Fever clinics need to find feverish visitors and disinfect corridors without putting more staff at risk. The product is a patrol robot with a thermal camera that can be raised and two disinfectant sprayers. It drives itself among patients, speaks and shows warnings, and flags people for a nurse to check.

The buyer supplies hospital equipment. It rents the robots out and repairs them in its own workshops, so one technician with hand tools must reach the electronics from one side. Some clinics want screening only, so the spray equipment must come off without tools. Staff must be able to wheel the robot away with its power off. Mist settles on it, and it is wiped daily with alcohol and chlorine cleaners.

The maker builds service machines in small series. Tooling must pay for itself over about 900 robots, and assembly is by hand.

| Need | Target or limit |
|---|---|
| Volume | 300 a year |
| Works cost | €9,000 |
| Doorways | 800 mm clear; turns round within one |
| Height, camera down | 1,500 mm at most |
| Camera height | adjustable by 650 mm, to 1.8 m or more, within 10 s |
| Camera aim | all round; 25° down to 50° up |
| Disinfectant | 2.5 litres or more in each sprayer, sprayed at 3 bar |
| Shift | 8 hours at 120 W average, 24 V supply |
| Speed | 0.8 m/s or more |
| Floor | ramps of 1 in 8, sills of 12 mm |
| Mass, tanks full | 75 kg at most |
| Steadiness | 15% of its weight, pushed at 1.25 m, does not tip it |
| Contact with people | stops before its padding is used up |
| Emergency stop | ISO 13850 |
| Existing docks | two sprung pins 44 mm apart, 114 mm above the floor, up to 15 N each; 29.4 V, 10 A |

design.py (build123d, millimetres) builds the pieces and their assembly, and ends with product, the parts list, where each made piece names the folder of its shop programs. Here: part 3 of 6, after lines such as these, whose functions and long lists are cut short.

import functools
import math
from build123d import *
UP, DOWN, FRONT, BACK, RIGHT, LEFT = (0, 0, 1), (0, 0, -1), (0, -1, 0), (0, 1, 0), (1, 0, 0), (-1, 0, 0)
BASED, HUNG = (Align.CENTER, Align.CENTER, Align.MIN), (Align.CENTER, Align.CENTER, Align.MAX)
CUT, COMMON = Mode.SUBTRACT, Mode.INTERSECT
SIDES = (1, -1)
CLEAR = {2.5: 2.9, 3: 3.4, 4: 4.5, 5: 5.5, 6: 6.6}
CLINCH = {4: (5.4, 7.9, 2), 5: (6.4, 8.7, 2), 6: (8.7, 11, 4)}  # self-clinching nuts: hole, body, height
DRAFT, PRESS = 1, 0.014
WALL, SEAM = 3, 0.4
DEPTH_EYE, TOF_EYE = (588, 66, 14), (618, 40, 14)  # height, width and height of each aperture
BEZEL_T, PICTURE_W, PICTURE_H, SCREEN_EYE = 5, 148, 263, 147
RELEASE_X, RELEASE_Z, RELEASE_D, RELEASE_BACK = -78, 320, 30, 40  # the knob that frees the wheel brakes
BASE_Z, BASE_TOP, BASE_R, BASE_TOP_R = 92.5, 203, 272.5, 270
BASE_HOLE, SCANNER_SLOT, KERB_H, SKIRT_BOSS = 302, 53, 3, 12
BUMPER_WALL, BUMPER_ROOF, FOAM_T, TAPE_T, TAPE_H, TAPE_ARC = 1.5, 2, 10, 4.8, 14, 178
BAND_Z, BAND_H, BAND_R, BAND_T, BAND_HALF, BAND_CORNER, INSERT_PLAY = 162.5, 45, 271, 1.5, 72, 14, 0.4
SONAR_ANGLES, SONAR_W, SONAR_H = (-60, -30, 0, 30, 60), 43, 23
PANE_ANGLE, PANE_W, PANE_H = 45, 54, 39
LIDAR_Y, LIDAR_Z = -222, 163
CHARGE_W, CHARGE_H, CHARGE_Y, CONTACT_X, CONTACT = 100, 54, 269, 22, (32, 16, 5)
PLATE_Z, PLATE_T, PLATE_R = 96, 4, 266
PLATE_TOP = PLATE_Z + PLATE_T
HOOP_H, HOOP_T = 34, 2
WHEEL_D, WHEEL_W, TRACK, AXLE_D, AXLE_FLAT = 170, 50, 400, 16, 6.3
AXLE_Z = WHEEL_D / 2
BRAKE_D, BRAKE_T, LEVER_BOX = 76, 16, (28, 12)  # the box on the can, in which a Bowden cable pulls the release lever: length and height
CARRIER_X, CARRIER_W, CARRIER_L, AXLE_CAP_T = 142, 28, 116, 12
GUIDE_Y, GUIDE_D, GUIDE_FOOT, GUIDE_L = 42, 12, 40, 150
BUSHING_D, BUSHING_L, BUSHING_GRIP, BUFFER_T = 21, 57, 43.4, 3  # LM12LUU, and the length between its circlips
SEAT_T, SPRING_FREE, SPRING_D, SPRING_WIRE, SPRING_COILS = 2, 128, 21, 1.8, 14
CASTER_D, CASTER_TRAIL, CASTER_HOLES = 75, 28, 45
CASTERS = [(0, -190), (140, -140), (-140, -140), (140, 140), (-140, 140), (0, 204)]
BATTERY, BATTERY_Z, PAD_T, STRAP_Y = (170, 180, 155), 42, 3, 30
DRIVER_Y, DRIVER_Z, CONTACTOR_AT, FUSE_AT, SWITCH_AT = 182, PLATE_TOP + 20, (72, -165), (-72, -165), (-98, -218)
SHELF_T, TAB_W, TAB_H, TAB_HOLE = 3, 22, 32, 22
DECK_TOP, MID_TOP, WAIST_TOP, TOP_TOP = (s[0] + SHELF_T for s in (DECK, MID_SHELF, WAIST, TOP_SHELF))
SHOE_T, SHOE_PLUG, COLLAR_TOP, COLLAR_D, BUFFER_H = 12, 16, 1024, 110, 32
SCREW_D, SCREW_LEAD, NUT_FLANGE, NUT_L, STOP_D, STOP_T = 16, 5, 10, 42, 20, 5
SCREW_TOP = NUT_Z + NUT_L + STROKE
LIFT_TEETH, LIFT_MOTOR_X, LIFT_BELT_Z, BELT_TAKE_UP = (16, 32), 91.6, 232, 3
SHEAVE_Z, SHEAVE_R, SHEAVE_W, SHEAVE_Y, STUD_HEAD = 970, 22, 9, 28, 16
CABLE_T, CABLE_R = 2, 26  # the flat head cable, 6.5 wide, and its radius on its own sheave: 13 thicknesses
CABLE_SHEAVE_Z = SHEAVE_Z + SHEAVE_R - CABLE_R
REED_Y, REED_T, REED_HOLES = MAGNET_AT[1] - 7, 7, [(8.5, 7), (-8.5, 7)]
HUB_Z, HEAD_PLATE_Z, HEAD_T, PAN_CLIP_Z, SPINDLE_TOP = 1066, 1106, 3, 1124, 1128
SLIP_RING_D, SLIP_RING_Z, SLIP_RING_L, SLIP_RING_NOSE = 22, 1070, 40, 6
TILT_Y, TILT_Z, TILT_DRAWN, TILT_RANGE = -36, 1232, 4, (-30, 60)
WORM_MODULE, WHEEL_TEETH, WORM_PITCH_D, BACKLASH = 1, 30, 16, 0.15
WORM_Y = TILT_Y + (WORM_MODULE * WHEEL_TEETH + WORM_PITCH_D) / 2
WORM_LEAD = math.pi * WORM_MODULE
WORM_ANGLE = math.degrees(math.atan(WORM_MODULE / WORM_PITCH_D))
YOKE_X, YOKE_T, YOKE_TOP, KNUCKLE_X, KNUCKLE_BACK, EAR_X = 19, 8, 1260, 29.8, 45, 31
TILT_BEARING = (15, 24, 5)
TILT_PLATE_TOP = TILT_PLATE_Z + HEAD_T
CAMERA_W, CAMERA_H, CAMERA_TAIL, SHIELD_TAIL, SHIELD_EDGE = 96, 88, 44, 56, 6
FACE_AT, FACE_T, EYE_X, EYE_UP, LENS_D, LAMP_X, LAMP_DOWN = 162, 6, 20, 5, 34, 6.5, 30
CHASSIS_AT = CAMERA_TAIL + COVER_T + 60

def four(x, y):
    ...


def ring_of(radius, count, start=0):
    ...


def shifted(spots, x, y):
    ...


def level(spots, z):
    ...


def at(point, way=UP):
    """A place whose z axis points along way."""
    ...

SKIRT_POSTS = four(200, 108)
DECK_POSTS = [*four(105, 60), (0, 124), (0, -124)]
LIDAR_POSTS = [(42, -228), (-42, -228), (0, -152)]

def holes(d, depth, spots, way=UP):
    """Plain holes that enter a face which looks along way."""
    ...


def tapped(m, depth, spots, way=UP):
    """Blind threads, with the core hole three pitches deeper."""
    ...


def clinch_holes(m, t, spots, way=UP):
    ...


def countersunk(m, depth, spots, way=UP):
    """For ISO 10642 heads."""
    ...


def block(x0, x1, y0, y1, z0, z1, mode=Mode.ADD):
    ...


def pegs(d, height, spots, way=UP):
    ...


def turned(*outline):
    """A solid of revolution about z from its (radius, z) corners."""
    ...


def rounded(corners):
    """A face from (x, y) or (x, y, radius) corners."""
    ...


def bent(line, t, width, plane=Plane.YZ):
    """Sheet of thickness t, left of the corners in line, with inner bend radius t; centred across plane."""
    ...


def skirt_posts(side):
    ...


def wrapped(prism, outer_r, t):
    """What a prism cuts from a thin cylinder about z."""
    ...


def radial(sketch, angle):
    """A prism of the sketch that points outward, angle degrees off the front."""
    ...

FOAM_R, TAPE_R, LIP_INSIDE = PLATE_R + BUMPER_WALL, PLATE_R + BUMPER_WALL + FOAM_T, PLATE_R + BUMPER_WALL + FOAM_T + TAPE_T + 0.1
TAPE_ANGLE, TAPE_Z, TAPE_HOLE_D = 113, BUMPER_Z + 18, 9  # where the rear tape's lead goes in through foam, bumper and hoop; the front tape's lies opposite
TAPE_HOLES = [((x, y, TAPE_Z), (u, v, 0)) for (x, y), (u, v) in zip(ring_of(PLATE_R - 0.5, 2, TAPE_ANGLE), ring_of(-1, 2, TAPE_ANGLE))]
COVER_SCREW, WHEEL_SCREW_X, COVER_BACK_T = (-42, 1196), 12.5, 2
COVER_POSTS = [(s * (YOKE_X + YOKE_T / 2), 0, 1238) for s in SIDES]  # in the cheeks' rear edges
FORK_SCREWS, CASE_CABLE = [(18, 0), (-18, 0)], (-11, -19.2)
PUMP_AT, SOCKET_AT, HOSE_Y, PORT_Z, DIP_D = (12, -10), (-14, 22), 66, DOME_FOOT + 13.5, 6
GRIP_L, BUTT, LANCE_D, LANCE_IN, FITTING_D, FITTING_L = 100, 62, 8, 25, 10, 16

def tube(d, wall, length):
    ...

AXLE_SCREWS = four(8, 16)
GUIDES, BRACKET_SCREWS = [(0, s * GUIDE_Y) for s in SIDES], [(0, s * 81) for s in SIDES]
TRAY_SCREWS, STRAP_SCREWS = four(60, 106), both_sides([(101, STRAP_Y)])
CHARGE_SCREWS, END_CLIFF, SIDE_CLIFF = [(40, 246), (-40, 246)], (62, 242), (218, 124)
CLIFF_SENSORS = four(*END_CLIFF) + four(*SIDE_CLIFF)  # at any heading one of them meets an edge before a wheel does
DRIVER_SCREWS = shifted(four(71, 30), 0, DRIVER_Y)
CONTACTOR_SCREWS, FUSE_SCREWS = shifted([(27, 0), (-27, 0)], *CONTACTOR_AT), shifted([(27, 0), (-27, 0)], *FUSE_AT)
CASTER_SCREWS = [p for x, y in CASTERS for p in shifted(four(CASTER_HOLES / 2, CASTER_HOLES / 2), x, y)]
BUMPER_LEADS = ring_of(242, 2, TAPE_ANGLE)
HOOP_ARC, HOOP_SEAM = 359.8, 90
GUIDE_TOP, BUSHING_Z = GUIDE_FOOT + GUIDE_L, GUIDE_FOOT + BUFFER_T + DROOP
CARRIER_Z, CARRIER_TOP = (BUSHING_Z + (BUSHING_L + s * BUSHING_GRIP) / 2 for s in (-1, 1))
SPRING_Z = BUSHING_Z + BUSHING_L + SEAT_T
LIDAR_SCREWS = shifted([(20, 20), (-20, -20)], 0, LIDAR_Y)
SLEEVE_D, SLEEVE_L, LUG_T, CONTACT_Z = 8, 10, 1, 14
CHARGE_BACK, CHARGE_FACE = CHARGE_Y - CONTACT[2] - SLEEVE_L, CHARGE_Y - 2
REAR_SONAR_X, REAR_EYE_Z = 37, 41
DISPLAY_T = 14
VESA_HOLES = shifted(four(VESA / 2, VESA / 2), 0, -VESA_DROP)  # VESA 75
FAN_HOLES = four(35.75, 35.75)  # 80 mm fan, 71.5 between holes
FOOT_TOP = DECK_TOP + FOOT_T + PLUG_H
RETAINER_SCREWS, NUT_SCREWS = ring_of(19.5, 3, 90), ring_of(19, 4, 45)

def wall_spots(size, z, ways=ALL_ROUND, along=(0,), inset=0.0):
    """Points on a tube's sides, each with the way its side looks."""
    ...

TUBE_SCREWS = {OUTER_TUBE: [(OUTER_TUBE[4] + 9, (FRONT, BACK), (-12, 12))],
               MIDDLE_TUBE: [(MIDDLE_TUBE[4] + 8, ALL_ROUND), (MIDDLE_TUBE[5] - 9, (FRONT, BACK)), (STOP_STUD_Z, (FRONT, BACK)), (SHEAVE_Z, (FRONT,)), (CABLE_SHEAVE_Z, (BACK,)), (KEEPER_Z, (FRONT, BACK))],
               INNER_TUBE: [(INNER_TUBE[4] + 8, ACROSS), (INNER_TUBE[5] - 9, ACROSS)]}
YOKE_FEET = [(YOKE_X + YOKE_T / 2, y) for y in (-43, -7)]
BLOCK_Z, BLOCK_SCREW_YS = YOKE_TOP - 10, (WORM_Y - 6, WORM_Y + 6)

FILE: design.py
def make_right_cheek():
    outer = YOKE_X + YOKE_T
    with BuildPart() as part:
        with BuildSketch(Plane.YZ.offset(YOKE_X)):
            add(rounded([(TILT_Y - 16, TILT_PLATE_TOP), (0, TILT_PLATE_TOP), (0, YOKE_TOP), (TILT_Y + 7, YOKE_TOP, 6), (TILT_Y - 16, TILT_Z + 7, 16)]))
        extrude(amount=YOKE_T)
        holes(TILT_BEARING[1] - PRESS, TILT_BEARING[2], [(YOKE_X, TILT_Y, TILT_Z)], LEFT)  # 6802 bearing
        holes(TILT_BEARING[1] - 3, YOKE_T, [(YOKE_X, TILT_Y, TILT_Z)], LEFT)
        holes(3, YOKE_T, [(outer, *COVER_SCREW)], RIGHT)
        countersunk(3, YOKE_T, [(outer, y, BLOCK_Z + 5) for y in BLOCK_SCREW_YS], RIGHT)
        tapped(4, 9, level(YOKE_FEET, TILT_PLATE_TOP), DOWN)
        tapped(4, 8, COVER_POSTS[:1], BACK)
    return part.part


def make_left_cheek():
    with BuildPart() as part:
        add(make_right_cheek().mirror(Plane.YZ))
    return part.part


def make_worm_block():
    with BuildPart() as part:
        block(-YOKE_X, YOKE_X, WORM_Y - 12, WORM_Y + 12, BLOCK_Z, YOKE_TOP)
        holes(16 - PRESS, 5, [(0, WORM_Y, BLOCK_Z)], DOWN)  # 625 bearing, which takes the worm's thrust
        holes(13, 10, [(0, WORM_Y, BLOCK_Z)], DOWN)
        for s in SIDES:
            tapped(3, 9, [(s * YOKE_X, y, BLOCK_Z + 5) for y in BLOCK_SCREW_YS], (s, 0, 0))
    return part.part


WORM_HALF, WORM_FOOT, WORM_SET_Z = 10, TILT_PLATE_TOP + 2 - TILT_Z, TILT_PLATE_TOP + 10 - TILT_Z
WORM_TIP, WORM_ROOT = WORM_PITCH_D / 2 + WORM_MODULE, WORM_PITCH_D / 2 - 1.25 * WORM_MODULE
WORM_FLANK = math.tan(math.radians(20))
WORM_FLOOR = WORM_LEAD / 2 + BACKLASH - 2.5 * WORM_MODULE * WORM_FLANK


def worm_blank():
    """z = 0 at the height of the tilt axis."""
    seat, journal = BLOCK_Z - TILT_Z, 2.502  # k5
    return turned((2.5, WORM_FOOT), (6, WORM_FOOT), (6, -WORM_HALF), (WORM_TIP, -WORM_HALF), (WORM_TIP, WORM_HALF), (4, WORM_HALF), (4, seat), (journal, seat), (journal, seat + 5), (2, seat + 5.5), (0, seat + 5.5), (0, WORM_FOOT + 18), (2.5, WORM_FOOT + 18))


def make_worm():
    """Single start, right hand."""
    over = WORM_TIP + 0.5
    half = WORM_FLOOR / 2 + (over - WORM_ROOT) * WORM_FLANK
    groove = Face(Wire.make_polygon([(WORM_ROOT, 0, -WORM_FLOOR / 2), (over, 0, -half), (over, 0, half), (WORM_ROOT, 0, WORM_FLOOR / 2)]))
    turn = Solid.sweep(groove, Wire([Edge.make_helix(WORM_LEAD, WORM_LEAD, WORM_ROOT)]), is_frenet=True).rotate(Axis.Z, -90)
    with BuildPart() as part:
        add(worm_blank())
        for k in range(-4, 4):
            add(turn.translate((0, 0, k * WORM_LEAD)), mode=CUT)
        holes(3, 5, [(0, 6, WORM_SET_Z)], BACK)
    return part.part


WHEEL_FACE, WHEEL_HUB, WHEEL_END = 8, 8.8, YOKE_X + YOKE_T
WHEEL_SCREW_WAY = (*ring_of(1, 1, TILT_DRAWN)[0], 0)
WHEEL_SCREW_AT = (*ring_of(WHEEL_HUB, 1, TILT_DRAWN)[0], WHEEL_SCREW_X)
# The wheel runs in the cheeks' bearings on journals of its own, with 0.1 of end play, and so is held before the covers and the shaft go on
WHEEL_SIDE = [(WHEEL_TEETH * WORM_MODULE / 2 + WORM_MODULE, WHEEL_FACE / 2), (WHEEL_HUB, WHEEL_FACE / 2), (WHEEL_HUB, YOKE_X - 0.05), (7.495, YOKE_X - 0.05), (7.495, WHEEL_END - 0.5), (7, WHEEL_END), (5.6, WHEEL_END), (5, WHEEL_END - 0.6)]
WHEEL_BLANK = [*((r, -z) for r, z in WHEEL_SIDE[::-1]), *WHEEL_SIDE]


def involute_outline(module, teeth):
    pitch = module * teeth / 2
    base, tip, root = pitch * math.cos(math.radians(20)), pitch + module, pitch - 1.25 * module
    involute = lambda r: math.tan(a := math.acos(min(base / r, 1))) - a
    half = lambda r: math.pi / 2 / teeth + involute(pitch) - involute(r)
    spot = lambda r, a: Vector(r * math.cos(a), r * math.sin(a))
    edges = []
    for k in range(teeth):
        mid, step = 2 * math.pi * k / teeth, 2 * math.pi / teeth
        up, down = ([spot(r, mid + s * half(r)) for r in (root, pitch - 0.2 * module, tip)] for s in (-1, 1))
        edges += [Edge.make_three_point_arc(*up), Edge.make_line(up[2], down[2]), Edge.make_three_point_arc(*down[::-1]), Edge.make_line(down[0], spot(root, mid + step - half(root)))]
    return Face(Wire(edges))


def make_worm_wheel():
    twist = math.degrees(WHEEL_FACE * math.tan(math.radians(WORM_ANGLE)) / (WHEEL_TEETH * WORM_MODULE / 2))
    outline = involute_outline(WORM_MODULE, WHEEL_TEETH).rotate(Axis.Z, -twist / 2).translate((0, 0, -WHEEL_FACE / 2))
    with BuildPart() as part:
        add(turned(*[(min(r, 10), z) for r, z in WHEEL_BLANK]))
        add(Solid.extrude_linear_with_rotation(outline, (0, 0, 0), (0, 0, WHEEL_FACE), twist))
        holes(10, 2 * WHEEL_FACE, [(0, 0, WHEEL_FACE)])
        holes(4, 6, [WHEEL_SCREW_AT], WHEEL_SCREW_WAY)
    return part.part


SHAFT_HALF, SHAFT_FLAT = EAR_X + HEAD_T - 0.3, 4


def make_tilt_shaft():
    """The flat takes the wheel's set screw, and drives the fork."""
    with BuildPart() as part:
        add(turned((0, -SHAFT_HALF), (4.5, -SHAFT_HALF), (4.99, 0.5 - SHAFT_HALF), (4.99, SHAFT_HALF - 0.5), (4.5, SHAFT_HALF), (0, SHAFT_HALF)))
        block(SHAFT_FLAT, 6, -6, 6, -40, 40, CUT)
        tapped(4, 8, [(0, 0, SHAFT_HALF)])
        tapped(4, 8, [(0, 0, -SHAFT_HALF)], DOWN)
    return part.part


def make_tilt_spacer():
    """Lies in the hole of the tilt cover, between the worm wheel and the fork."""
    return tube(14.4, 2, EAR_X - WHEEL_END)


FORK_H = 28


def make_camera_fork():
    """In the camera's frame: z ahead, y up."""
    x, tail = EAR_X + HEAD_T, CAMERA_TAIL
    with BuildPart() as part:
        add(bent([(x, -FORK_H / 2), (x, tail), (-x, tail), (-x, -FORK_H / 2)], HEAD_T, FORK_H, Plane.XZ))
        with BuildSketch(Plane.YZ):
            with Locations((0, 30)):
                SlotCenterToCenter(60, FORK_H, rotation=90)
            Circle(5.1, mode=CUT)
            with Locations((0, -SHAFT_FLAT - 1.1)):
                Rectangle(10, 2)
        extrude(amount=x, both=True, mode=COMMON)
        holes(CLEAR[4], HEAD_T, level(FORK_SCREWS, tail))
    return part.part


MODULE_SCREWS, CHASSIS_HOLE = [(s * EYE_X, EYE_UP + v) for s in SIDES for v in (13, -13)], (0, -19)
ENCODER, ENCODER_Y = (26, 38, 12), 8
ENCODER_SCREWS = [(0, ENCODER_Y + 15), (0, ENCODER_Y - 15)]


WING_X, WING_L, HEAT_PAD = 41.5, 36, (30, 25, 4)


def make_camera_chassis():
    """Its two wings lie along the case's sides, and lead the heat into them through soft pads."""
    with BuildPart() as part:
        with BuildSketch():
            RectangleRounded(66, 60, 12)
        extrude(amount=HEAD_T)
        add(bent([(-WING_X, WING_L), (-WING_X, 0), (WING_X, 0), (WING_X, WING_L)], HEAD_T, HEAT_PAD[0], Plane.XZ))
        clinch_holes(4, HEAD_T, level(FORK_SCREWS, HEAD_T))
        holes(CLEAR[3], HEAD_T, level(MODULE_SCREWS + ENCODER_SCREWS, HEAD_T))
        holes(12, HEAD_T, level([CHASSIS_HOLE], HEAD_T))
    return part.part


# ---------------------------------------------------------------- Bought parts, to their catalogue sizes

# Head diameter and height by thread
HEADS = {"ISO4762": {3: (5.5, 3), 4: (7, 4), 5: (8.5, 5), 6: (10, 6)}, "ISO7380": {3: (5.7, 1.65), 4: (7.6, 2.2), 5: (9.5, 2.75), 6: (10.5, 3.3)},
         "ISO10642": {3: (6.7, 1.86)}, "TAPPING": {2.2: (4, 1.8), 2.9: (5.5, 2.4), 3.5: (6.6, 2.9), 3.9: (7.4, 3.2)}}
KINDS = {"Cap screw": "ISO4762", "Button screw": "ISO7380", "Countersunk screw": "ISO10642", "Tapping screw": "TAPPING", "Set screw": "ISO4026", "Stud": "ROD"}


def screw_sizes(name):
    """Standard, thread and length from a name such as Cap screw M5x12."""
    kind, _, size = name.rpartition(" ")
    return KINDS[kind], *map(float, size.lstrip("M").split("x"))


def make_screw(name):
    standard, d, length = screw_sizes(name)
    r, tip = d / 2, [(0, -length), (0.39 * d, -length), (d / 2, 0.12 * d - length)]
    head, high = HEADS.get(standard, {}).get(d, (d, 0))
    top = {"ISO4762": [(r, 0), (head / 2, 0), (head / 2, 0.9 * high), (0.45 * head, high), (0, high)],
           "ISO7380": [(r, 0), (head / 2, 0), (head / 2, 0.15 * high), (0.4 * head, 0.65 * high), (0.22 * head, high), (0, high)],
           "TAPPING": [(r, 0), (head / 2, 0), (head / 2, 0.55 * high), (0.33 * head, high), (0, high)],
           "ISO10642": [(r, -high), (head / 2, 0), (0, 0)]}.get(standard, [(r, 0), (0, 0)])
    with BuildPart() as part:
        add(turned(*tip, *top))
        if standard != "ROD":
            with BuildSketch(Plane.XY.offset(top[-1][1])):
                if standard == "TAPPING":
                    Rectangle(0.55 * head, 0.2 * d)
                    Rectangle(0.2 * d, 0.55 * head)
                else:
                    RegularPolygon({"ISO4762": 0.4, "ISO4026": 0.25}.get(standard, 0.31) * d, 6, major_radius=False)
            extrude(amount=-0.35 * d, mode=CUT)
    return part.part


def make_nut(d, across, high):
    with BuildPart() as part:
        with BuildSketch():
            RegularPolygon(across / 2, 6, major_radius=False)
            Circle(d / 2, mode=CUT)
        extrude(amount=high)
    return part.part


def make_lock_nut(d, across, high, top):
    with BuildPart() as part:
        add(make_nut(d, across, high))
        add(turned((d / 2, high), (0.47 * across, high), (0.4 * across, top), (d / 2, top)))
    return part.part


def make_clinch_nut(m):
    shank, body, high = CLINCH[m]
    return turned((m / 2, -0.9), (shank / 2, -0.9), (shank / 2, 0), (body / 2, 0), (body / 2, high), (m / 2, high))


def make_standoff(m, length):
    with BuildPart() as part:
        with BuildSketch():
            RegularPolygon({3: 2.75, 4: 3.5}[m], 6, major_radius=False)
        extrude(amount=length)
        pegs(m, 6, [(0, 0, 0)], DOWN)
        holes(m, min(8, length - 0.8), [(0, 0, length)])
    return part.part

def make_cable_bush(hole, t):
    r = hole / 2
    return turned((r - 1.5, -t - 1.5), (r - 0.3, -t - 1.5), (r + 0.8, -t - 0.3), (r + 0.8, -t), (r, -t), (r, 0), (r + 1.5, 0), (r + 1.5, 1), (r - 1, 1), (r - 1.5, 0.5))


def make_cable_clamp():
    """The screw at the origin; the cable runs along x under its arm."""
    with BuildPart() as part:
        block(-5, 5, -4.5, 13, 0, CABLE_T + 2)
        block(-5, 5, 5, 13, 0, CABLE_T, CUT)
        holes(CLEAR[4], CABLE_T + 2, [(0, 0, CABLE_T + 2)])
    return part.part


def make_insert(m, length):
    return turned((m / 2, 0), (m / 2 + 0.5, 0), (m / 2 + 0.5, -length), (m / 2, -length))


def make_guide_shaft():
    r, length = GUIDE_D / 2 - 0.01, GUIDE_L
    return turned((0, 12), (3, 12), (3, 0), (r - 0.5, 0), (r, 0.5), (r, length - 0.5), (r - 0.5, length), (3, length), (3, length - 12), (0, length - 12))


CLIP_T = 1.2


def make_ball_bushing():
    r, low, high = BUSHING_D / 2, (BUSHING_L - BUSHING_GRIP) / 2, (BUSHING_L + BUSHING_GRIP) / 2
    groove = lambda z: [(r, z), (r - 0.5, z), (r - 0.5, z + CLIP_T + 0.1), (r, z + CLIP_T + 0.1)]
    return turned((GUIDE_D / 2 + 0.01, 0), (r, 0), *groove(low - CLIP_T - 0.1), *groove(high), (r, BUSHING_L), (GUIDE_D / 2 + 0.01, BUSHING_L))


def make_circlip(groove, wide, t):
    with BuildPart() as part:
        add(tube(groove + 2 * wide, wide, t))
        block(0, groove, -1, 1, 0, t, CUT)
    return part.part


def make_wing_screw():
    with BuildPart() as part:
        add(turned((0, -16), (1.2, -16), (1.5, -15.6), (1.5, 0), (3.5, 0), (3.5, 12), (0, 12)))
        with BuildSketch(Plane.XZ):
            add(rounded([(-3, 6), (3, 6), (10, 13, 2), (9, 19, 2), (0, 13, 3), (-9, 19, 2), (-10, 13, 2)]))
        extrude(amount=1.5, both=True)
    return part.part


def make_cable_tie(span):
    """Round two hoses that lie span apart along y; its head and tail point along x."""
    with BuildPart() as part:
        with BuildSketch():
            SlotCenterToCenter(span, 8.6, rotation=90)
            SlotCenterToCenter(span, 6.6, rotation=90, mode=CUT)
        extrude(amount=1.25, both=True)
        block(4, 8, -2.2, 2.2, -2.2, 2.2)
        block(8, 24, -0.5, 0.5, -1.25, 1.25)
    return part.part


def make_brake_release():
    """z outward from the bracket: the case behind it, then collar, stem and knob."""
    r = RELEASE_D / 2
    return turned((0, -RELEASE_BACK), (10, -RELEASE_BACK), (10, -14), (11, -14), (11, 0), (r, 0), (r, 20), (5, 20), (5, 27), (r, 27), (r, 31), (r - 2, 33), (0, 33))


def make_heat_pad():
    with BuildPart() as part:
        Box(*HEAT_PAD, align=BASED)
    return part.part


def make_cliff_sensor():
    """Looks down through the base plate."""
    return turned((0, -16), (6, -16), (6, 0), (8, 0), (8, 18), (0, 18))


def make_main_switch():
    """Its key is under the base plate."""
    with BuildPart() as part:
        add(turned((0, -14), (11, -14), (11, 0), (21, 0), (21, 36), (0, 36)))
        block(-9, 9, -3, 3, -34, -14)
    return part.part


def make_ring_lug():
    """The barrel points along y."""
    with BuildPart() as part:
        add(tube(11, 3.35, LUG_T))
        block(-2.5, 2.5, 4, 10, 0, LUG_T)
        pegs(5, 9, [(0, 9, 2.6)], BACK)
    return part.part


def make_inner_ring(bore, outside, width):
    return tube(bore + 0.32 * (outside - bore), 0.16 * (outside - bore), width)


def make_outer_ring(bore, outside, width):
    seal, race = bore / 2 + 0.18 * (outside - bore), outside / 2 - 0.13 * (outside - bore)
    return turned((seal, 0.4), (race, 0.4), (race, 0), (outside / 2, 0), (outside / 2, width), (race, width), (race, width - 0.4), (seal, width - 0.4))


def make_hub_stator():
    """z runs outward from the middle of the tyre; the axle's flat looks along +y. The brake's can lies between the carrier and the wheel."""
    shoulder = CARRIER_X + CARRIER_W / 2 - TRACK / 2
    end, can = shoulder - CARRIER_W - 2, -WHEEL_W / 2 - 1
    with BuildPart() as part:
        add(turned((4, end), (AXLE_D / 2, end), (AXLE_D / 2, shoulder), (10, shoulder), (10, can - BRAKE_T), (BRAKE_D / 2, can - BRAKE_T), (BRAKE_D / 2, can), (10, can),
                   (10, -14), (56, -14), (56, 14), (10, 14), (10, 20), (0, 20), (0, end + 10), (4, end + 10)))
        block(-10, 10, AXLE_FLAT, 12, end, shoulder + 1.5, CUT)
        block(-LEVER_BOX[0] / 2, LEVER_BOX[0] / 2, BRAKE_D / 2 - 5, BRAKE_D / 2 + LEVER_BOX[1], can - BRAKE_T + 2, can - 2)
    return part.part


def make_hub_wheel():
    r, w = WHEEL_D / 2, WHEEL_W / 2
    with BuildPart() as part:
        with BuildSketch(Plane.XZ):
            add(rounded([(10.1, -w + 2), (62, -w + 2), (64, -w), (r, -w, 12), (r, w, 12), (64, w), (62, w - 2), (0, w - 2), (0, 20.1), (10.1, 20.1), (10.1, 14.1), (56.6, 14.1), (56.6, -14.1), (10.1, -14.1)]))
        revolve(axis=Axis.Z)
        holes(18, 1.5, level(ring_of(38, 6), w - 2))
    return part.part


CASTER_AXLE = (0, CASTER_TRAIL, CASTER_D / 2)


def make_caster_plate():
    with BuildPart() as part:
        with BuildSketch(Plane.XY.offset(PLATE_Z)):
            RectangleRounded(60, 60, 6)
        extrude(amount=-3)
        pegs(42, 5, [(0, 0, PLATE_Z - 3)], DOWN)
        pegs(12, 12, [(0, 0, PLATE_Z - 3)], DOWN)
        pegs(18, 2, [(0, 0, PLATE_Z - 13.1)], DOWN)
        holes(CLEAR[6], 3, level(four(CASTER_HOLES / 2, CASTER_HOLES / 2), PLATE_Z))
    return part.part


def make_caster_fork():
    top, (_, y, z) = PLATE_Z - 8, CASTER_AXLE
    with BuildPart() as part:
        with BuildSketch(Plane.YZ):
            add(rounded([(-16, top - 1), (-12, top - 14, 8), (y - 7, z - 9, 7), (y + 12, z - 9, 7), (20, top - 1)]))
        extrude(amount=17, both=True)
        block(-14.5, 14.5, -40, 60, 0, top - 5, CUT)
        pegs(44, 5, [(0, 0, top - 5)])
        holes(12.1, 5, [(0, 0, top)])
        pegs(8, 44, [(-22, y, z)], RIGHT)
        for s in SIDES:
            pegs(13, 6, [(s * 17, y, z)], (s, 0, 0))
    return part.part


def make_caster_wheel():
    r = CASTER_D / 2
    with BuildPart() as part:
        with BuildSketch(Plane.XZ):
            add(rounded([(4.05, -14.3), (9, -14.3), (11, -8), (24, -8), (26, -12), (r, -12, 8), (r, 12, 8), (26, 12), (24, 8), (11, 8), (9, 14.3), (4.05, 14.3)]))
        revolve(axis=Axis.Z)
    return part.part


def make_battery():
    with BuildPart() as part:
        with BuildSketch():
            RectangleRounded(*BATTERY[:2], 8)
        extrude(amount=BATTERY[2])
        block(-55, -25, -80, -60, BATTERY[2], BATTERY[2] + 8)
        block(25, 55, 60, 80, BATTERY[2], BATTERY[2] + 8)
    return part.part


def make_battery_pad():
    with BuildPart() as part:
        Box(BATTERY[0] - 20, 28, PAD_T, align=BASED)
    return part.part


def flanged_unit(size, mounts, fins=0, sockets=3, faces=(-1,)):
    """A cased unit on a 2 mm flange, with sockets along the front (and back) and in each end, and cooling fins on top."""
    w, d, h = size
    with BuildPart() as part:
        with BuildSketch():
            RectangleRounded(max(w, 2 * max(x for x, _ in mounts) + 10), max(d, 2 * max(y for _, y in mounts) + 10), 3)
        extrude(amount=2)
        with BuildSketch():
            RectangleRounded(w, d, 3)
        extrude(amount=h)
        holes(CLEAR[4], 2, level(mounts, 2))
        if fins:
            with Locations((0, 0, h)), GridLocations(w / (fins + 1), 0, fins, 1):
                Box(w / (fins + 1) - 3, d, 6, align=HUNG, mode=CUT)
        with Locations((0, 0, h / 2)):
            with Locations(*[(0, s * d / 2) for s in faces]), GridLocations(w / (sockets + 1), 0, sockets, 1):
                Box(min(w / 5, 14), 6, 9, mode=CUT)
            with GridLocations(w, 0, 2, 1):
                Box(6, 12, 9, mode=CUT)
    return part.part


def make_wheel_driver():
    return flanged_unit((130, 90, 32), four(71, 30), 11)


def make_lift_driver():
    return flanged_unit((60, 96, 30), [(0, 54), (0, -54)], 5)


def make_contactor():
    return flanged_unit((40, 40, 56), [(27, 0), (-27, 0)])


def make_fuse_holder():
    return flanged_unit((42, 24, 26), [(27, 0), (-27, 0)], faces=SIDES)


def make_regulator():
    return flanged_unit((74, 74, 32), [(0, 43), (0, -43)], 7, 2)


SAFETY_H, SAFETY_TERMINALS = 32, {"release": 18, "stop": 0, "board": -18}


def make_safety_relay():
    with BuildPart() as part:
        add(flanged_unit((60, 40, SAFETY_H), [(37, 0), (-37, 0)]))
        with Locations(*[(x, 0, SAFETY_H) for x in SAFETY_TERMINALS.values()]):
            Box(14, 8, 6, mode=CUT)
    return part.part


def make_computer():
    return flanged_unit((150, 120, 52), four(81, 40), 13, 7)


def make_router():
    with BuildPart() as part:
        add(flanged_unit((100, 60, 24), [(56, 0), (-56, 0)]))
        pegs(8, 80, [(s * 40, 20, 24) for s in SIDES])
    return part.part


def make_scanner():
    with BuildPart() as part:
        with BuildSketch():
            RectangleRounded(50, 50, 4)
        extrude(amount=35)
        add(turned((0, 35), (25, 35), (25, 44), (22, 45), (20, 70), (18, 72), (0, 72)))
        holes(3, 6, level(shifted(LIDAR_SCREWS, 0, -LIDAR_Y), 0), DOWN)
    return part.part


def make_twin_sonar():
    """Its face lies in the band, at the front."""
    with BuildSketch() as face:
        SlotOverall(SONAR_W, SONAR_H)
    with BuildPart() as part:
        add(wrapped(radial(face, 0), BAND_R + 0.3, BAND_T + 0.3))
        with BuildSketch(Plane.XZ.offset(BAND_R - 1.5)):
            SlotOverall(36, 17)
        extrude(amount=-5)
        with BuildSketch(Plane.XZ.offset(BAND_R - 0.6)), Locations((10, 0), (-10, 0)):
            Circle(8)
            Circle(7, mode=CUT)
        extrude(amount=2, mode=CUT)
    return part.part


def make_range_sensor():
    with BuildPart() as part:
        Cylinder(BAND_R - BAND_T, 16, rotation=(0, 0, 90))
        block(-11, 11, -BAND_R, 6 - BAND_R, -8, 8, COMMON)
    return part.part


def bumper_strip(r, t):
    """Round the rear half of the bumper."""
    with BuildPart() as part:
        with BuildSketch(Plane.XZ.rotated((0, 0, 90 - TAPE_ARC / 2))), Locations((r + t / 2, TAPE_Z)):
            Rectangle(t, TAPE_H)
        revolve(axis=Axis.Z, revolution_arc=TAPE_ARC)
    return part.part


def make_tape_switch():
    return bumper_strip(TAPE_R, TAPE_T)


def make_bumper_foam():
    spot, way = TAPE_HOLES[0]
    with BuildPart() as part:
        add(bumper_strip(FOAM_R, FOAM_T))
        holes(4, FOAM_T + 4, [spot], way)
    return part.part


def make_display():
    with BuildPart() as part:
        with BuildSketch():
            RectangleRounded(PICTURE_W, PICTURE_H, 1)
        extrude(amount=-BEZEL_T)
        block(-82, 82, -137, 137, -BEZEL_T - DISPLAY_T, -BEZEL_T)
        holes(4, 7, level(VESA_HOLES, -BEZEL_T - DISPLAY_T), DOWN)
    return part.part


def make_screen_camera():
    with BuildPart() as part:
        block(-14, 14, -4, 4, -4, 0)
        pegs(4.8, BEZEL_T - 0.5, [(0, 0, 0)])
    return part.part


def eye_unit(size, eye, nose, lenses, mounts):
    """z ahead from the bracket; its nose stands just behind its pane in the window."""
    w, h, deep = size
    with BuildPart() as part:
        with BuildSketch():
            SlotOverall(w, h)
        extrude(amount=deep)
        with BuildSketch():
            SlotOverall(eye[1] - 1.5, eye[2] - 1.5)
        extrude(amount=nose)
        holes(8, 1.5, [(x, 0, nose) for x in lenses])
        holes(3, 6, [(s * mounts, 0, 0) for s in SIDES], DOWN)
    return part.part


def make_depth_camera():
    return eye_unit((90, 25, 25), DEPTH_EYE, 35, (-22, -11, 0, 11, 22), 22.5)


def make_colour_camera():
    return eye_unit((46, 20, 16), TOF_EYE, 22, (-9, 9), 15)


def make_fan():
    with BuildPart() as part:
        with BuildSketch():
            RectangleRounded(80, 80, 4)
            Circle(38, mode=CUT)
            Circle(17)
            with PolarLocations(27, 7):
                Rectangle(24, 5, rotation=20)
        extrude(amount=25)
        holes(CLEAR[4], 25, level(FAN_HOLES, 25))
    return part.part


FILTER_T = 20


def make_vent_filter():
    with BuildPart() as part:
        with BuildSketch():
            RectangleRounded(96, 84, 4)
            with Locations(*FAN_HOLES):
                Circle(4.5, mode=CUT)
        extrude(amount=FILTER_T)
    return part.part


def make_stop_button():
    return turned((0, -42), (10, -42), (10, -14), (11, -14), (11, 0), (15, 0), (15, 10), (9, 10), (9, 17), (20, 17), (20, 23), (14, 28), (0, 30))


def make_power_button():
    return turned((0, -30), (8.5, -30), (8.5, -14), (9.5, -14), (9.5, 0), (11, 0), (10.5, 2), (7.5, 2), (7.5, 1.2), (0, 1.2))


def make_speaker():
    return turned((0, -4), (21, 0), (24, 0), (24, -4), (14, -10), (14, -17), (0, -17))


def make_side_sonar():
    return turned((0, 3), (8, 3), (8, 0), (10, 0), (10, -2), (8, -2), (8, -12), (0, -12))


def make_air_sensor():
    return turned((0, -2), (14, -2), (14, 0), (16, 0), (16, -12), (0, -12))


def make_reed_switch():
    """The reed lies along x."""
    with BuildPart() as part:
        block(-16, 16, -4, 11, 0, REED_T)
        holes(CLEAR[3], REED_T, level(REED_HOLES, REED_T))
    return part.part


SCREW_FOOT = LIFT_BELT_Z - 3


def make_ball_screw():
    r = SCREW_D / 2
    return turned((0, SCREW_FOOT), (5, SCREW_FOOT), (5, DECK_TOP), (6, DECK_TOP), (6, FOOT_TOP), (r, FOOT_TOP), (r, SCREW_TOP - 1), (r - 1, SCREW_TOP), (3, SCREW_TOP), (3, SCREW_TOP - 14), (0, SCREW_TOP - 14))


def make_ball_nut():
    with BuildPart() as part:
        with BuildSketch():
            Circle(24)
            Rectangle(48, 40, mode=COMMON)
        extrude(amount=NUT_FLANGE)
        pegs(28, NUT_L, [(0, 0, 0)])
        holes(SCREW_D + 0.1, NUT_L, [(0, 0, NUT_L)])
        holes(CLEAR[5], NUT_FLANGE, level(NUT_SCREWS, NUT_FLANGE))
    return part.part


def make_buffer():
    return turned((0, -8), (2, -8), (2, 0), (6, 0), (6, BUFFER_H - 2), (4, BUFFER_H), (0, BUFFER_H))


ADJUSTER_Z, TERMINAL_H = FOOT_TOP + 8, 24


def make_rope_terminal(thread):
    return turned((0, -thread), (2, -thread), (2, 0), (3.2, 0), (3.2, 6), (2.2, 7), (2.2, TERMINAL_H), (0, TERMINAL_H))


def motor_case(side, length, corner, pilot, shaft, rotor):
    """The face at z = 0, the body behind it."""
    with BuildPart() as part:
        with BuildSketch() as plan:
            Rectangle(side, side)
            chamfer(plan.vertices(), corner)
        extrude(amount=-length)
        pegs(pilot, 2, [(0, 0, 0)])
        holes(shaft + 0.1, 8, [(0, 0, 2)])
        holes(rotor[0] + 0.5, rotor[1] + 0.2, [(0, 0, -5.9)])
    return part.part


def make_rotor(shaft, reach, rotor):
    return turned((0, reach), (shaft / 2, reach), (shaft / 2, -6), (rotor[0] / 2, -6), (rotor[0] / 2, -6 - rotor[1]), (0, -6 - rotor[1]))


LIFT_ROTOR, PAN_ROTOR, TILT_ROTOR = (28, 36), (24, 20), (20, 16)


def make_lift_motor():
    with BuildPart() as part:
        add(motor_case(60, 116, 19, 50, 11, LIFT_ROTOR))
        with BuildSketch():
            RectangleRounded(60, 60, 4)
            Circle(24, mode=CUT)
        extrude(amount=-7)
        holes(CLEAR[5], 7, level(ring_of(35, 4, 45), 0))
    return part.part


def make_pan_motor():
    with BuildPart() as part:
        add(motor_case(42, 42, 4, 22, 5, PAN_ROTOR))
        holes(3, 4.5, level(four(15.5, 15.5), 0))
    return part.part


def make_tilt_motor():
    with BuildPart() as part:
        add(motor_case(35, 34, 3, 22, 5, TILT_ROTOR))
        holes(3, 4.5, level(four(13, 13), 0))
    return part.part


# Toothed belts: pitch, pitch line to tooth tips, width, back
HTD5, GT2 = (5, 0.57, 9, 1.7), (2, 0.25, 6, 0.7)


def tip_radius(belt, teeth):
    return teeth * belt[0] / 2 / math.pi - belt[1]


def make_pulley(belt, teeth, bore, hub, top, screw, nose=0):
    """The teeth start at z = 0, between two flanges; the hub above has a set screw."""
    r, wide = tip_radius(belt, teeth), belt[2] + 1
    with BuildPart() as part:
        with BuildSketch():
            Circle(r)
            with PolarLocations(r - 0.1 * belt[0], teeth):
                Circle(0.29 * belt[0], mode=CUT)
        extrude(amount=wide)
        pegs(2 * r + 3, 1, [(0, 0, -1), (0, 0, wide)])
        pegs(hub, top - wide, [(0, 0, wide)])
        if nose:
            pegs(hub, nose, [(0, 0, -nose)])
        holes(bore, 60, [(0, 0, top)])
        holes(screw, hub / 2, [(0, hub / 2, (wide + 1 + top) / 2)], BACK)
    return part.part


def make_toothed_belt(belt, teeth, distance):
    """Round the large pulley at the origin and the small one along x."""
    def loop(grow):
        a, b = (tip_radius(belt, n) + grow for n in teeth[::-1])
        c = (a - b) / distance
        s = math.sqrt(1 - c * c)
        big, small = [(a * c, k * a * s) for k in SIDES], [(distance + b * c, k * b * s) for k in SIDES]
        return Wire([Edge.make_three_point_arc(big[0], (-a, 0), big[1]), Edge.make_line(big[1], small[1]), Edge.make_three_point_arc(small[1], (distance + b, 0), small[0]), Edge.make_line(small[0], big[0])])
    with BuildPart() as part:
        extrude(Face(loop(belt[3]), [loop(0)]).translate((0, 0, 0.5)), belt[2], dir=UP)
    return part.part


def camera_module(barrel):
    with BuildPart() as part:
        block(-16, 16, -16, 16, 4, 28)
        pegs(6, 4, [(0, 13, 0), (0, -13, 0)])
        pegs(barrel, FACE_AT - CHASSIS_AT - HEAD_T - 28, [(0, 0, 28)])
        holes(barrel - 8, 2, [(0, 0, FACE_AT - CHASSIS_AT - HEAD_T)])
        holes(3, 6, [(0, 13, 0), (0, -13, 0)], DOWN)
    return part.part


def make_video_encoder():
    """Behind the camera's chassis, on two threaded bosses."""
    w, h, t = ENCODER
    with BuildPart() as part:
        block(-w / 2, w / 2, ENCODER_Y - h / 2, ENCODER_Y + h / 2, -4 - t, -4)
        pegs(6, 4, level(ENCODER_SCREWS, -4))
        holes(3, 6, level(ENCODER_SCREWS, 0))
    return part.part


def slip_ring_drum(play):
    r, top = 4 + play, SLIP_RING_L + SLIP_RING_NOSE
    return turned((0, 6 - play), (r + 3, 6 - play), (r + 3, SLIP_RING_L - 4 + play), (r, SLIP_RING_L - 4 + play), (r, top), (0, top))


def make_slip_ring():
    with BuildPart() as part:
        add(make_disc(SLIP_RING_D, SLIP_RING_L))
        add(slip_ring_drum(0.05), mode=CUT)
    return part.part


def make_slip_ring_rotor():
    return slip_ring_drum(0)


def make_disc(d, t):
    return turned((0, 0), (d / 2, 0), (d / 2, t), (0, t))


def make_pump():
    with BuildPart() as part:
        block(-13.5, 13.5, 22, 48, 0, 27)
        pegs(24, 44, [(0, -22, 13.5)], BACK)
        for x, d in ((-6, 3), (6, 4.5)):
            pegs(d, 8, [(x, 48, 13.5)], BACK)
            holes(0.6 * d, 18, [(x, 56, 13.5)], BACK)
        block(-9, 9, 30, 40, 5, 22, CUT)
    return part.part


def make_strainer():
    with BuildPart() as part:
        add(turned((0, -6), (8, -6), (8, 8), (DIP_D / 2 + 0.05, 8), (DIP_D / 2 + 0.05, 0), (2.5, 0), (2.5, -4.5), (0, -4.5)))
        for x, y in ring_of(1, 6):
            holes(2, 6, [(8 * x, 8 * y, -2.5)], (x, y, 0))
    return part.part


def make_supply_socket():
    return turned((0, -13), (3.2, -13), (3.2, -8), (4, -8), (4, 0), (5.5, 0), (5.5, 2.5), (4.5, 3.5), (0, 3.5))


def make_hose_fitting():
    """Its barbs bite in the bore."""
    r = FITTING_D / 2 + 0.04
    return turned((3, -2), (4.5, -2), (4.5, 0), (r, 0), (r, FITTING_L - 2), (r - 0.4, FITTING_L), (2, FITTING_L), (2, FITTING_L - 2), (3, FITTING_L - 2))


def make_nozzle():
    return turned((4.05, -10), (7.5, -10), (7.5, 8), (4, 14), (0.175, 14), (0.175, 10), (3, 7), (3, 0), (4.05, 0))


# ---------------------------------------------------------------- Where each copy stands, and how it gets there

class Plan:
    """Gathers places, bodies, joins and the order of assembly as the robot is put together."""

    def __init__(self):
        self.places, self.bodies, self.joins, self.open, self.body = {}, {"frame": []}, [], [[]], "frame"

    def add(self, piece, place, body=None):
        self.places.setdefault(piece, []).append(place)
        name = f"{piece}-{len(self.places[piece])}"
        self.bodies.setdefault(body or self.body, []).append(name)
        return name

    def step(self, names, way=UP, travel=80, **more):
        self.open[-1].append({"put": names, **(more or {"from": [round(v, 4) for v in way], "travel": travel} if self.open[-1] else {})})
        return names

    def put(self, piece, *places, way=UP, travel=80, body=None, join=None, **more):
        names = self.step([self.add(piece, p, body) for p in places or [Location()]], way, travel, **more)
        if join:
            self.joins += [[name, *join] for name in names]
        return names[0]

    def along(self, piece, places, travel=30, **more):
        """Each copy comes in along its own z axis."""
        ways = {}
        for place in places:
            ways.setdefault(tuple(round(v, 4) + 0.0 for v in place.z_axis.direction), []).append(place)
        return [self.put(piece, *group, way=way, travel=travel, **more) for way, group in ways.items()][0]

    def screws(self, piece, spots, way=UP, frame=Location(), via=()):
        """Driven against way; via gives the moves that lead out of a tight place."""
        travel, places = screw_sizes(piece)[2] + 2, [frame * at(p, way) for p in spots]
        if via:
            self.put(piece, *places, path=[way_in(frame, move) for move in (Vector(way) * travel, *via)])
        else:
            self.along(piece, places, travel)

    def clinch(self, m, spots, way=UP, frame=Location()):
        """Self-clinching nuts in the sheet that was put last; way is where their side of it looks."""
        sheet = next(n for step in self.open[-1][::-1] for n in step["put"] if not n.startswith("Clinch"))
        self.along(f"Clinch nut M{m}", [frame * at(p, way) for p in spots], 6, join=(sheet, "press"))

    def bearing(self, size, place, inner, outer, way, seat):
        rings = [self.add(f"Bearing {size} inner ring", place, inner), self.add(f"Bearing {size} outer ring", place, outer)]
        self.joins.append([rings[1], seat, "press"])
        return self.step(rings, way, 25)[0]

    def aside(self, body=None):
        self.open.append([])
        self.body = body or self.body

    def fit(self, name, way=UP, travel=80, body=None, **more):
        steps = self.open.pop()
        self.open[-1].append({"group": name, "steps": steps})
        self.step(["@" + name], way, travel, **more)
        self.body = body or self.body

    def copies(self, piece, shape):
        return [place * shape for place in self.places[piece]]


def flat_at(spots, z):
    return [Pos(x, y, z) for x, y in spots]


def way_in(frame, way):
    return tuple(round(v, 4) for v in (frame * Pos(*way)).position - frame.position)


SIDE_NAMES = {1: "right", -1: "left"}
CASTER_NAMES = ("front caster", "front right caster", "front left caster", "rear right caster", "rear left caster", "rear caster")
SHEAVES = [(-1, "Sheave", "rope sheave", SHEAVE_Z), (1, "Cable sheave", "cable sheave", CABLE_SHEAVE_Z)]


def build_drive(plan, s):
    x, side = s * CARRIER_X, SIDE_NAMES[s]
    guides, feet = shifted(GUIDES, x, 0), shifted(BRACKET_SCREWS, x, 0)
    plan.aside()
    bracket = plan.put("Guide bracket", Pos(x, 0, PLATE_Z) * Rot(0, 180, 0))
    plan.put("Guide shaft", *flat_at(guides, GUIDE_FOOT))
    plan.screws("Button screw M6x12", level(guides, GUIDE_FOOT - PLATE_T), DOWN)
    plan.put("Droop buffer", *flat_at(guides, GUIDE_FOOT), travel=160, join=(bracket, "glue"))
    plan.aside(f"{side} carrier")
    plan.put("Wheel carrier", Pos(x, 0, 0))
    for spot in guides:
        bushing = plan.put("Ball bushing", Pos(*spot, BUSHING_Z))
        for z, way in ((CARRIER_TOP, UP), (CARRIER_Z - CLIP_T, DOWN)):
            plan.put("Circlip 21", Pos(*spot, z), way=way, travel=10, join=(bushing, "snap"))
    hub = Location(Plane((s * TRACK / 2, 0, AXLE_Z), x_dir=(0, s, 0), z_dir=(s, 0, 0)))
    plan.step([plan.add("Hub motor stator", hub), plan.add("Hub motor wheel", hub, f"{side} wheel")], UP, 120)
    plan.put("Axle cap", Pos(x, 0, AXLE_Z + AXLE_FLAT))
    plan.screws("Cap screw M5x20", level(shifted(AXLE_SCREWS, x, 0), AXLE_Z + AXLE_FLAT + AXLE_CAP_T))
    plan.fit(f"{side} carrier", UP, 160)
    plan.put("Spring seat", *flat_at(guides, SPRING_Z - SEAT_T))
    plan.body = "frame"
    plan.put("Wheel spring", *flat_at(guides, SPRING_Z))
    plan.put("Spring seat", *[at(p, DOWN) for p in level(guides, GUIDE_TOP)])
    plan.fit(f"{side} drive", DOWN, 180)
    plan.put("Upper guide bracket", Pos(x, 0, PLATE_TOP), travel=110)
    plan.screws("Button screw M6x12", level(guides, GUIDE_TOP + PLATE_T))
    plan.screws("Button screw M6x20", level(feet, PLATE_TOP + PLATE_T))
    plan.along("Lock nut M6", [at(p, DOWN) for p in level(feet, PLATE_Z - PLATE_T)], 12)


def build_charging_block(plan):
    z = PLATE_TOP + CONTACT_Z
    behind = lambda y: [Location(Plane((s * CONTACT_X, y, z), x_dir=RIGHT, z_dir=FRONT)) for s in SIDES]
    plan.aside()
    holder = plan.put("Charging block", Pos(0, 0, PLATE_TOP))
    plan.along("Contact sleeve", behind(CHARGE_BACK + SLEEVE_L), 15)
    plan.put("Charging contact", *behind(CHARGE_Y), way=BACK)
    plan.along("Ring lug", behind(CHARGE_BACK), 10)
    plan.along("Spring washer M4", behind(CHARGE_BACK - LUG_T), 10)
    plan.screws("Button screw M4x16", [(s * CONTACT_X, CHARGE_BACK - LUG_T - 0.5, z) for s in SIDES], FRONT)
    for piece, xs in (("Side sonar", (REAR_SONAR_X, -REAR_SONAR_X)), ("Dock receiver", (0,))):
        plan.put(piece, *[at((x, CHARGE_FACE - WALL, PLATE_TOP + REAR_EYE_Z), BACK) for x in xs], way=FRONT, travel=20, join=(holder, "glue"))
    plan.fit("charging contacts")
    plan.screws("Button screw M4x8", level(CHARGE_SCREWS, PLATE_TOP + 4))


def put_base_shell(plan, piece, side):
    foot = BASE_TOP - WALL - SKIRT_BOSS
    plan.aside()
    shell = plan.put(piece)
    plan.along("Insert M6", [at(p, DOWN) for p in level(skirt_posts(side), foot)], 20, join=(shell, "press"))  # knurled, and melted in
    plan.put("Stud M6x25", *flat_at(skirt_posts(side), foot + 10), way=DOWN, travel=30)
    plan.put("Skirt post", *flat_at(skirt_posts(side), PLATE_TOP), way=DOWN, travel=30)
    return shell


def build_chassis(plan):
    plate = plan.put("Base plate", Pos(0, 0, PLATE_Z))
    plan.clinch(6, level(CASTER_SCREWS, PLATE_TOP))
    plan.clinch(5, level(TRAY_SCREWS, PLATE_TOP))
    plan.clinch(5, level(STRAP_SCREWS, PLATE_Z), DOWN)
    plan.put("Bumper hoop", Pos(0, 0, PLATE_Z - HOOP_H) * Rot(0, 0, HOOP_SEAM), way=DOWN, join=(plate, "weld"))  # stitch welds inside
    plan.put("Cable bush 16", *flat_at(BUMPER_LEADS, PLATE_TOP), travel=10, join=(plate, "snap"))
    for s in SIDES:
        build_drive(plan, s)
    plan.put("Deck post", *flat_at(DECK_POSTS, PLATE_TOP))
    plan.screws("Button screw M6x16", level(DECK_POSTS, PLATE_Z), DOWN)
    plan.put("Cliff sensor", *flat_at(CLIFF_SENSORS, PLATE_TOP), travel=30)
    plan.along("Locknut M12", [at(p, DOWN) for p in level(CLIFF_SENSORS, PLATE_Z)])
    plan.put("Main switch", Pos(*SWITCH_AT, PLATE_TOP))
    plan.along("Nut M22", [at((*SWITCH_AT, PLATE_Z), DOWN)], 40)
    for name, (x, y) in zip(CASTER_NAMES, CASTERS):
        plan.step([plan.add("Caster plate", Pos(x, y, 0)), plan.add("Caster fork", Pos(x, y, 0), name), plan.add("Caster wheel", Pos(x, y, 0) * at(CASTER_AXLE, RIGHT), name + " wheel")], DOWN, 60)
        for s in SIDES:
            plan.screws("Button screw M6x12", [(x + s * CASTER_HOLES / 2, y + k * CASTER_HOLES / 2, PLATE_Z - 3) for k in SIDES], DOWN, via=[(s * 8, 0, 0), (0, 0, -100)])
    plan.put("Battery strap", Pos(0, STRAP_Y, 0), travel=170)
    plan.screws("Button screw M5x10", level(STRAP_SCREWS, PLATE_TOP + 2))
    plan.aside()  # the battery goes in and out from below, on its tray, with the robot on a stand
    plan.put("Battery tray")
    battery = plan.put("Battery", Pos(0, 0, BATTERY_Z))
    plan.put("Battery pad", Pos(0, STRAP_Y, BATTERY_Z + BATTERY[2]), join=(battery, "glue"))
    plan.fit("battery", DOWN, 180)
    plan.screws("Button screw M5x10", level(TRAY_SCREWS, PLATE_Z - 2), DOWN)
    plan.put("Standoff M4x20", *flat_at(DRIVER_SCREWS, PLATE_TOP))
    plan.put("Wheel driver", Pos(0, DRIVER_Y, DRIVER_Z))
    plan.screws("Button screw M4x8", level(DRIVER_SCREWS, DRIVER_Z + 2))
    plan.put("Contactor", Pos(*CONTACTOR_AT, PLATE_TOP) * Rot(0, 0, 180))
    plan.put("Main fuse", Pos(*FUSE_AT, PLATE_TOP) * Rot(0, 0, 180))
    plan.screws("Button screw M4x6", level(CONTACTOR_SCREWS + FUSE_SCREWS, PLATE_TOP + 2))
    build_charging_block(plan)
    plan.put("Standoff M4x60", *flat_at(LIDAR_POSTS, PLATE_TOP))
    plan.aside()
    plan.put("Scanner plate", Pos(0, 0, LIDAR_Z - SHELF_T))
    plan.put("Laser scanner", Pos(0, LIDAR_Y, LIDAR_Z))
    plan.screws("Button screw M3x8", level(LIDAR_SCREWS, LIDAR_Z - SHELF_T), DOWN)
    plan.fit("scanner")
    plan.screws("Button screw M4x8", level(LIDAR_POSTS, LIDAR_Z))
    plan.aside()
    bumper = plan.put("Bumper")
    for half in (Rot(0, 0, 180), Location()):  # with the lip turned up, each strip is unrolled round the wall
        foam = plan.put("Bumper foam", half, in_place="wound", join=(bumper, "glue"))
        plan.put("Bumper tape switch", half, in_place="wound", join=(foam, "glue"))
    plan.fit("bumper", DOWN)
    plan.joins.append([bumper, "Bumper hoop-1", "glue"])
    plan.along("Cable bush 7", [at(spot, way) * Pos(0, 0, HOOP_T - 0.45) for spot, way in TAPE_HOLES], 10, join=("Bumper hoop-1", "snap"))
    shell = put_base_shell(plan, "Base front shell", -1)
    plan.put("Sensor band", Pos(0, 0, BAND_Z), way=FRONT, join=(shell, "glue"))
    for angle in SONAR_ANGLES:
        place = Rot(0, 0, angle) * Pos(0, 0, BAND_Z)
        plan.put("Twin sonar", place, way=way_in(place, FRONT), travel=20, join=(shell, "glue"))
    for s in SIDES:
        place = Rot(0, 0, s * PANE_ANGLE) * Pos(0, 0, BAND_Z)
        pane = plan.put("Sensor window", place, way=way_in(place, FRONT), travel=20, join=(shell, "glue"))
        plan.put("Range sensor", place, way=way_in(place, BACK), travel=20, join=(pane, "glue"))
    plan.fit("base front", FRONT, 280)
    put_base_shell(plan, "Base rear shell", 1)
    plan.fit("base rear", BACK, 280)
    plan.screws("Button screw M6x16", level(SKIRT_POSTS, PLATE_Z), DOWN)


def tube_screws(plan, size, row, length):
    plan.along(f"Button screw M5x{length}", [at(*spot) for spot in wall_spots(size, *TUBE_SCREWS[size][row])], length + 2)


def clamp_cable(plan, spot, z, screw):
    plan.put("Cable clamp", Pos(*spot, z) * Rot(0, 180, 0), way=DOWN, travel=20)
    plan.screws(f"Button screw M4x{screw}", [(*spot, z - CABLE_T - 2)], DOWN)
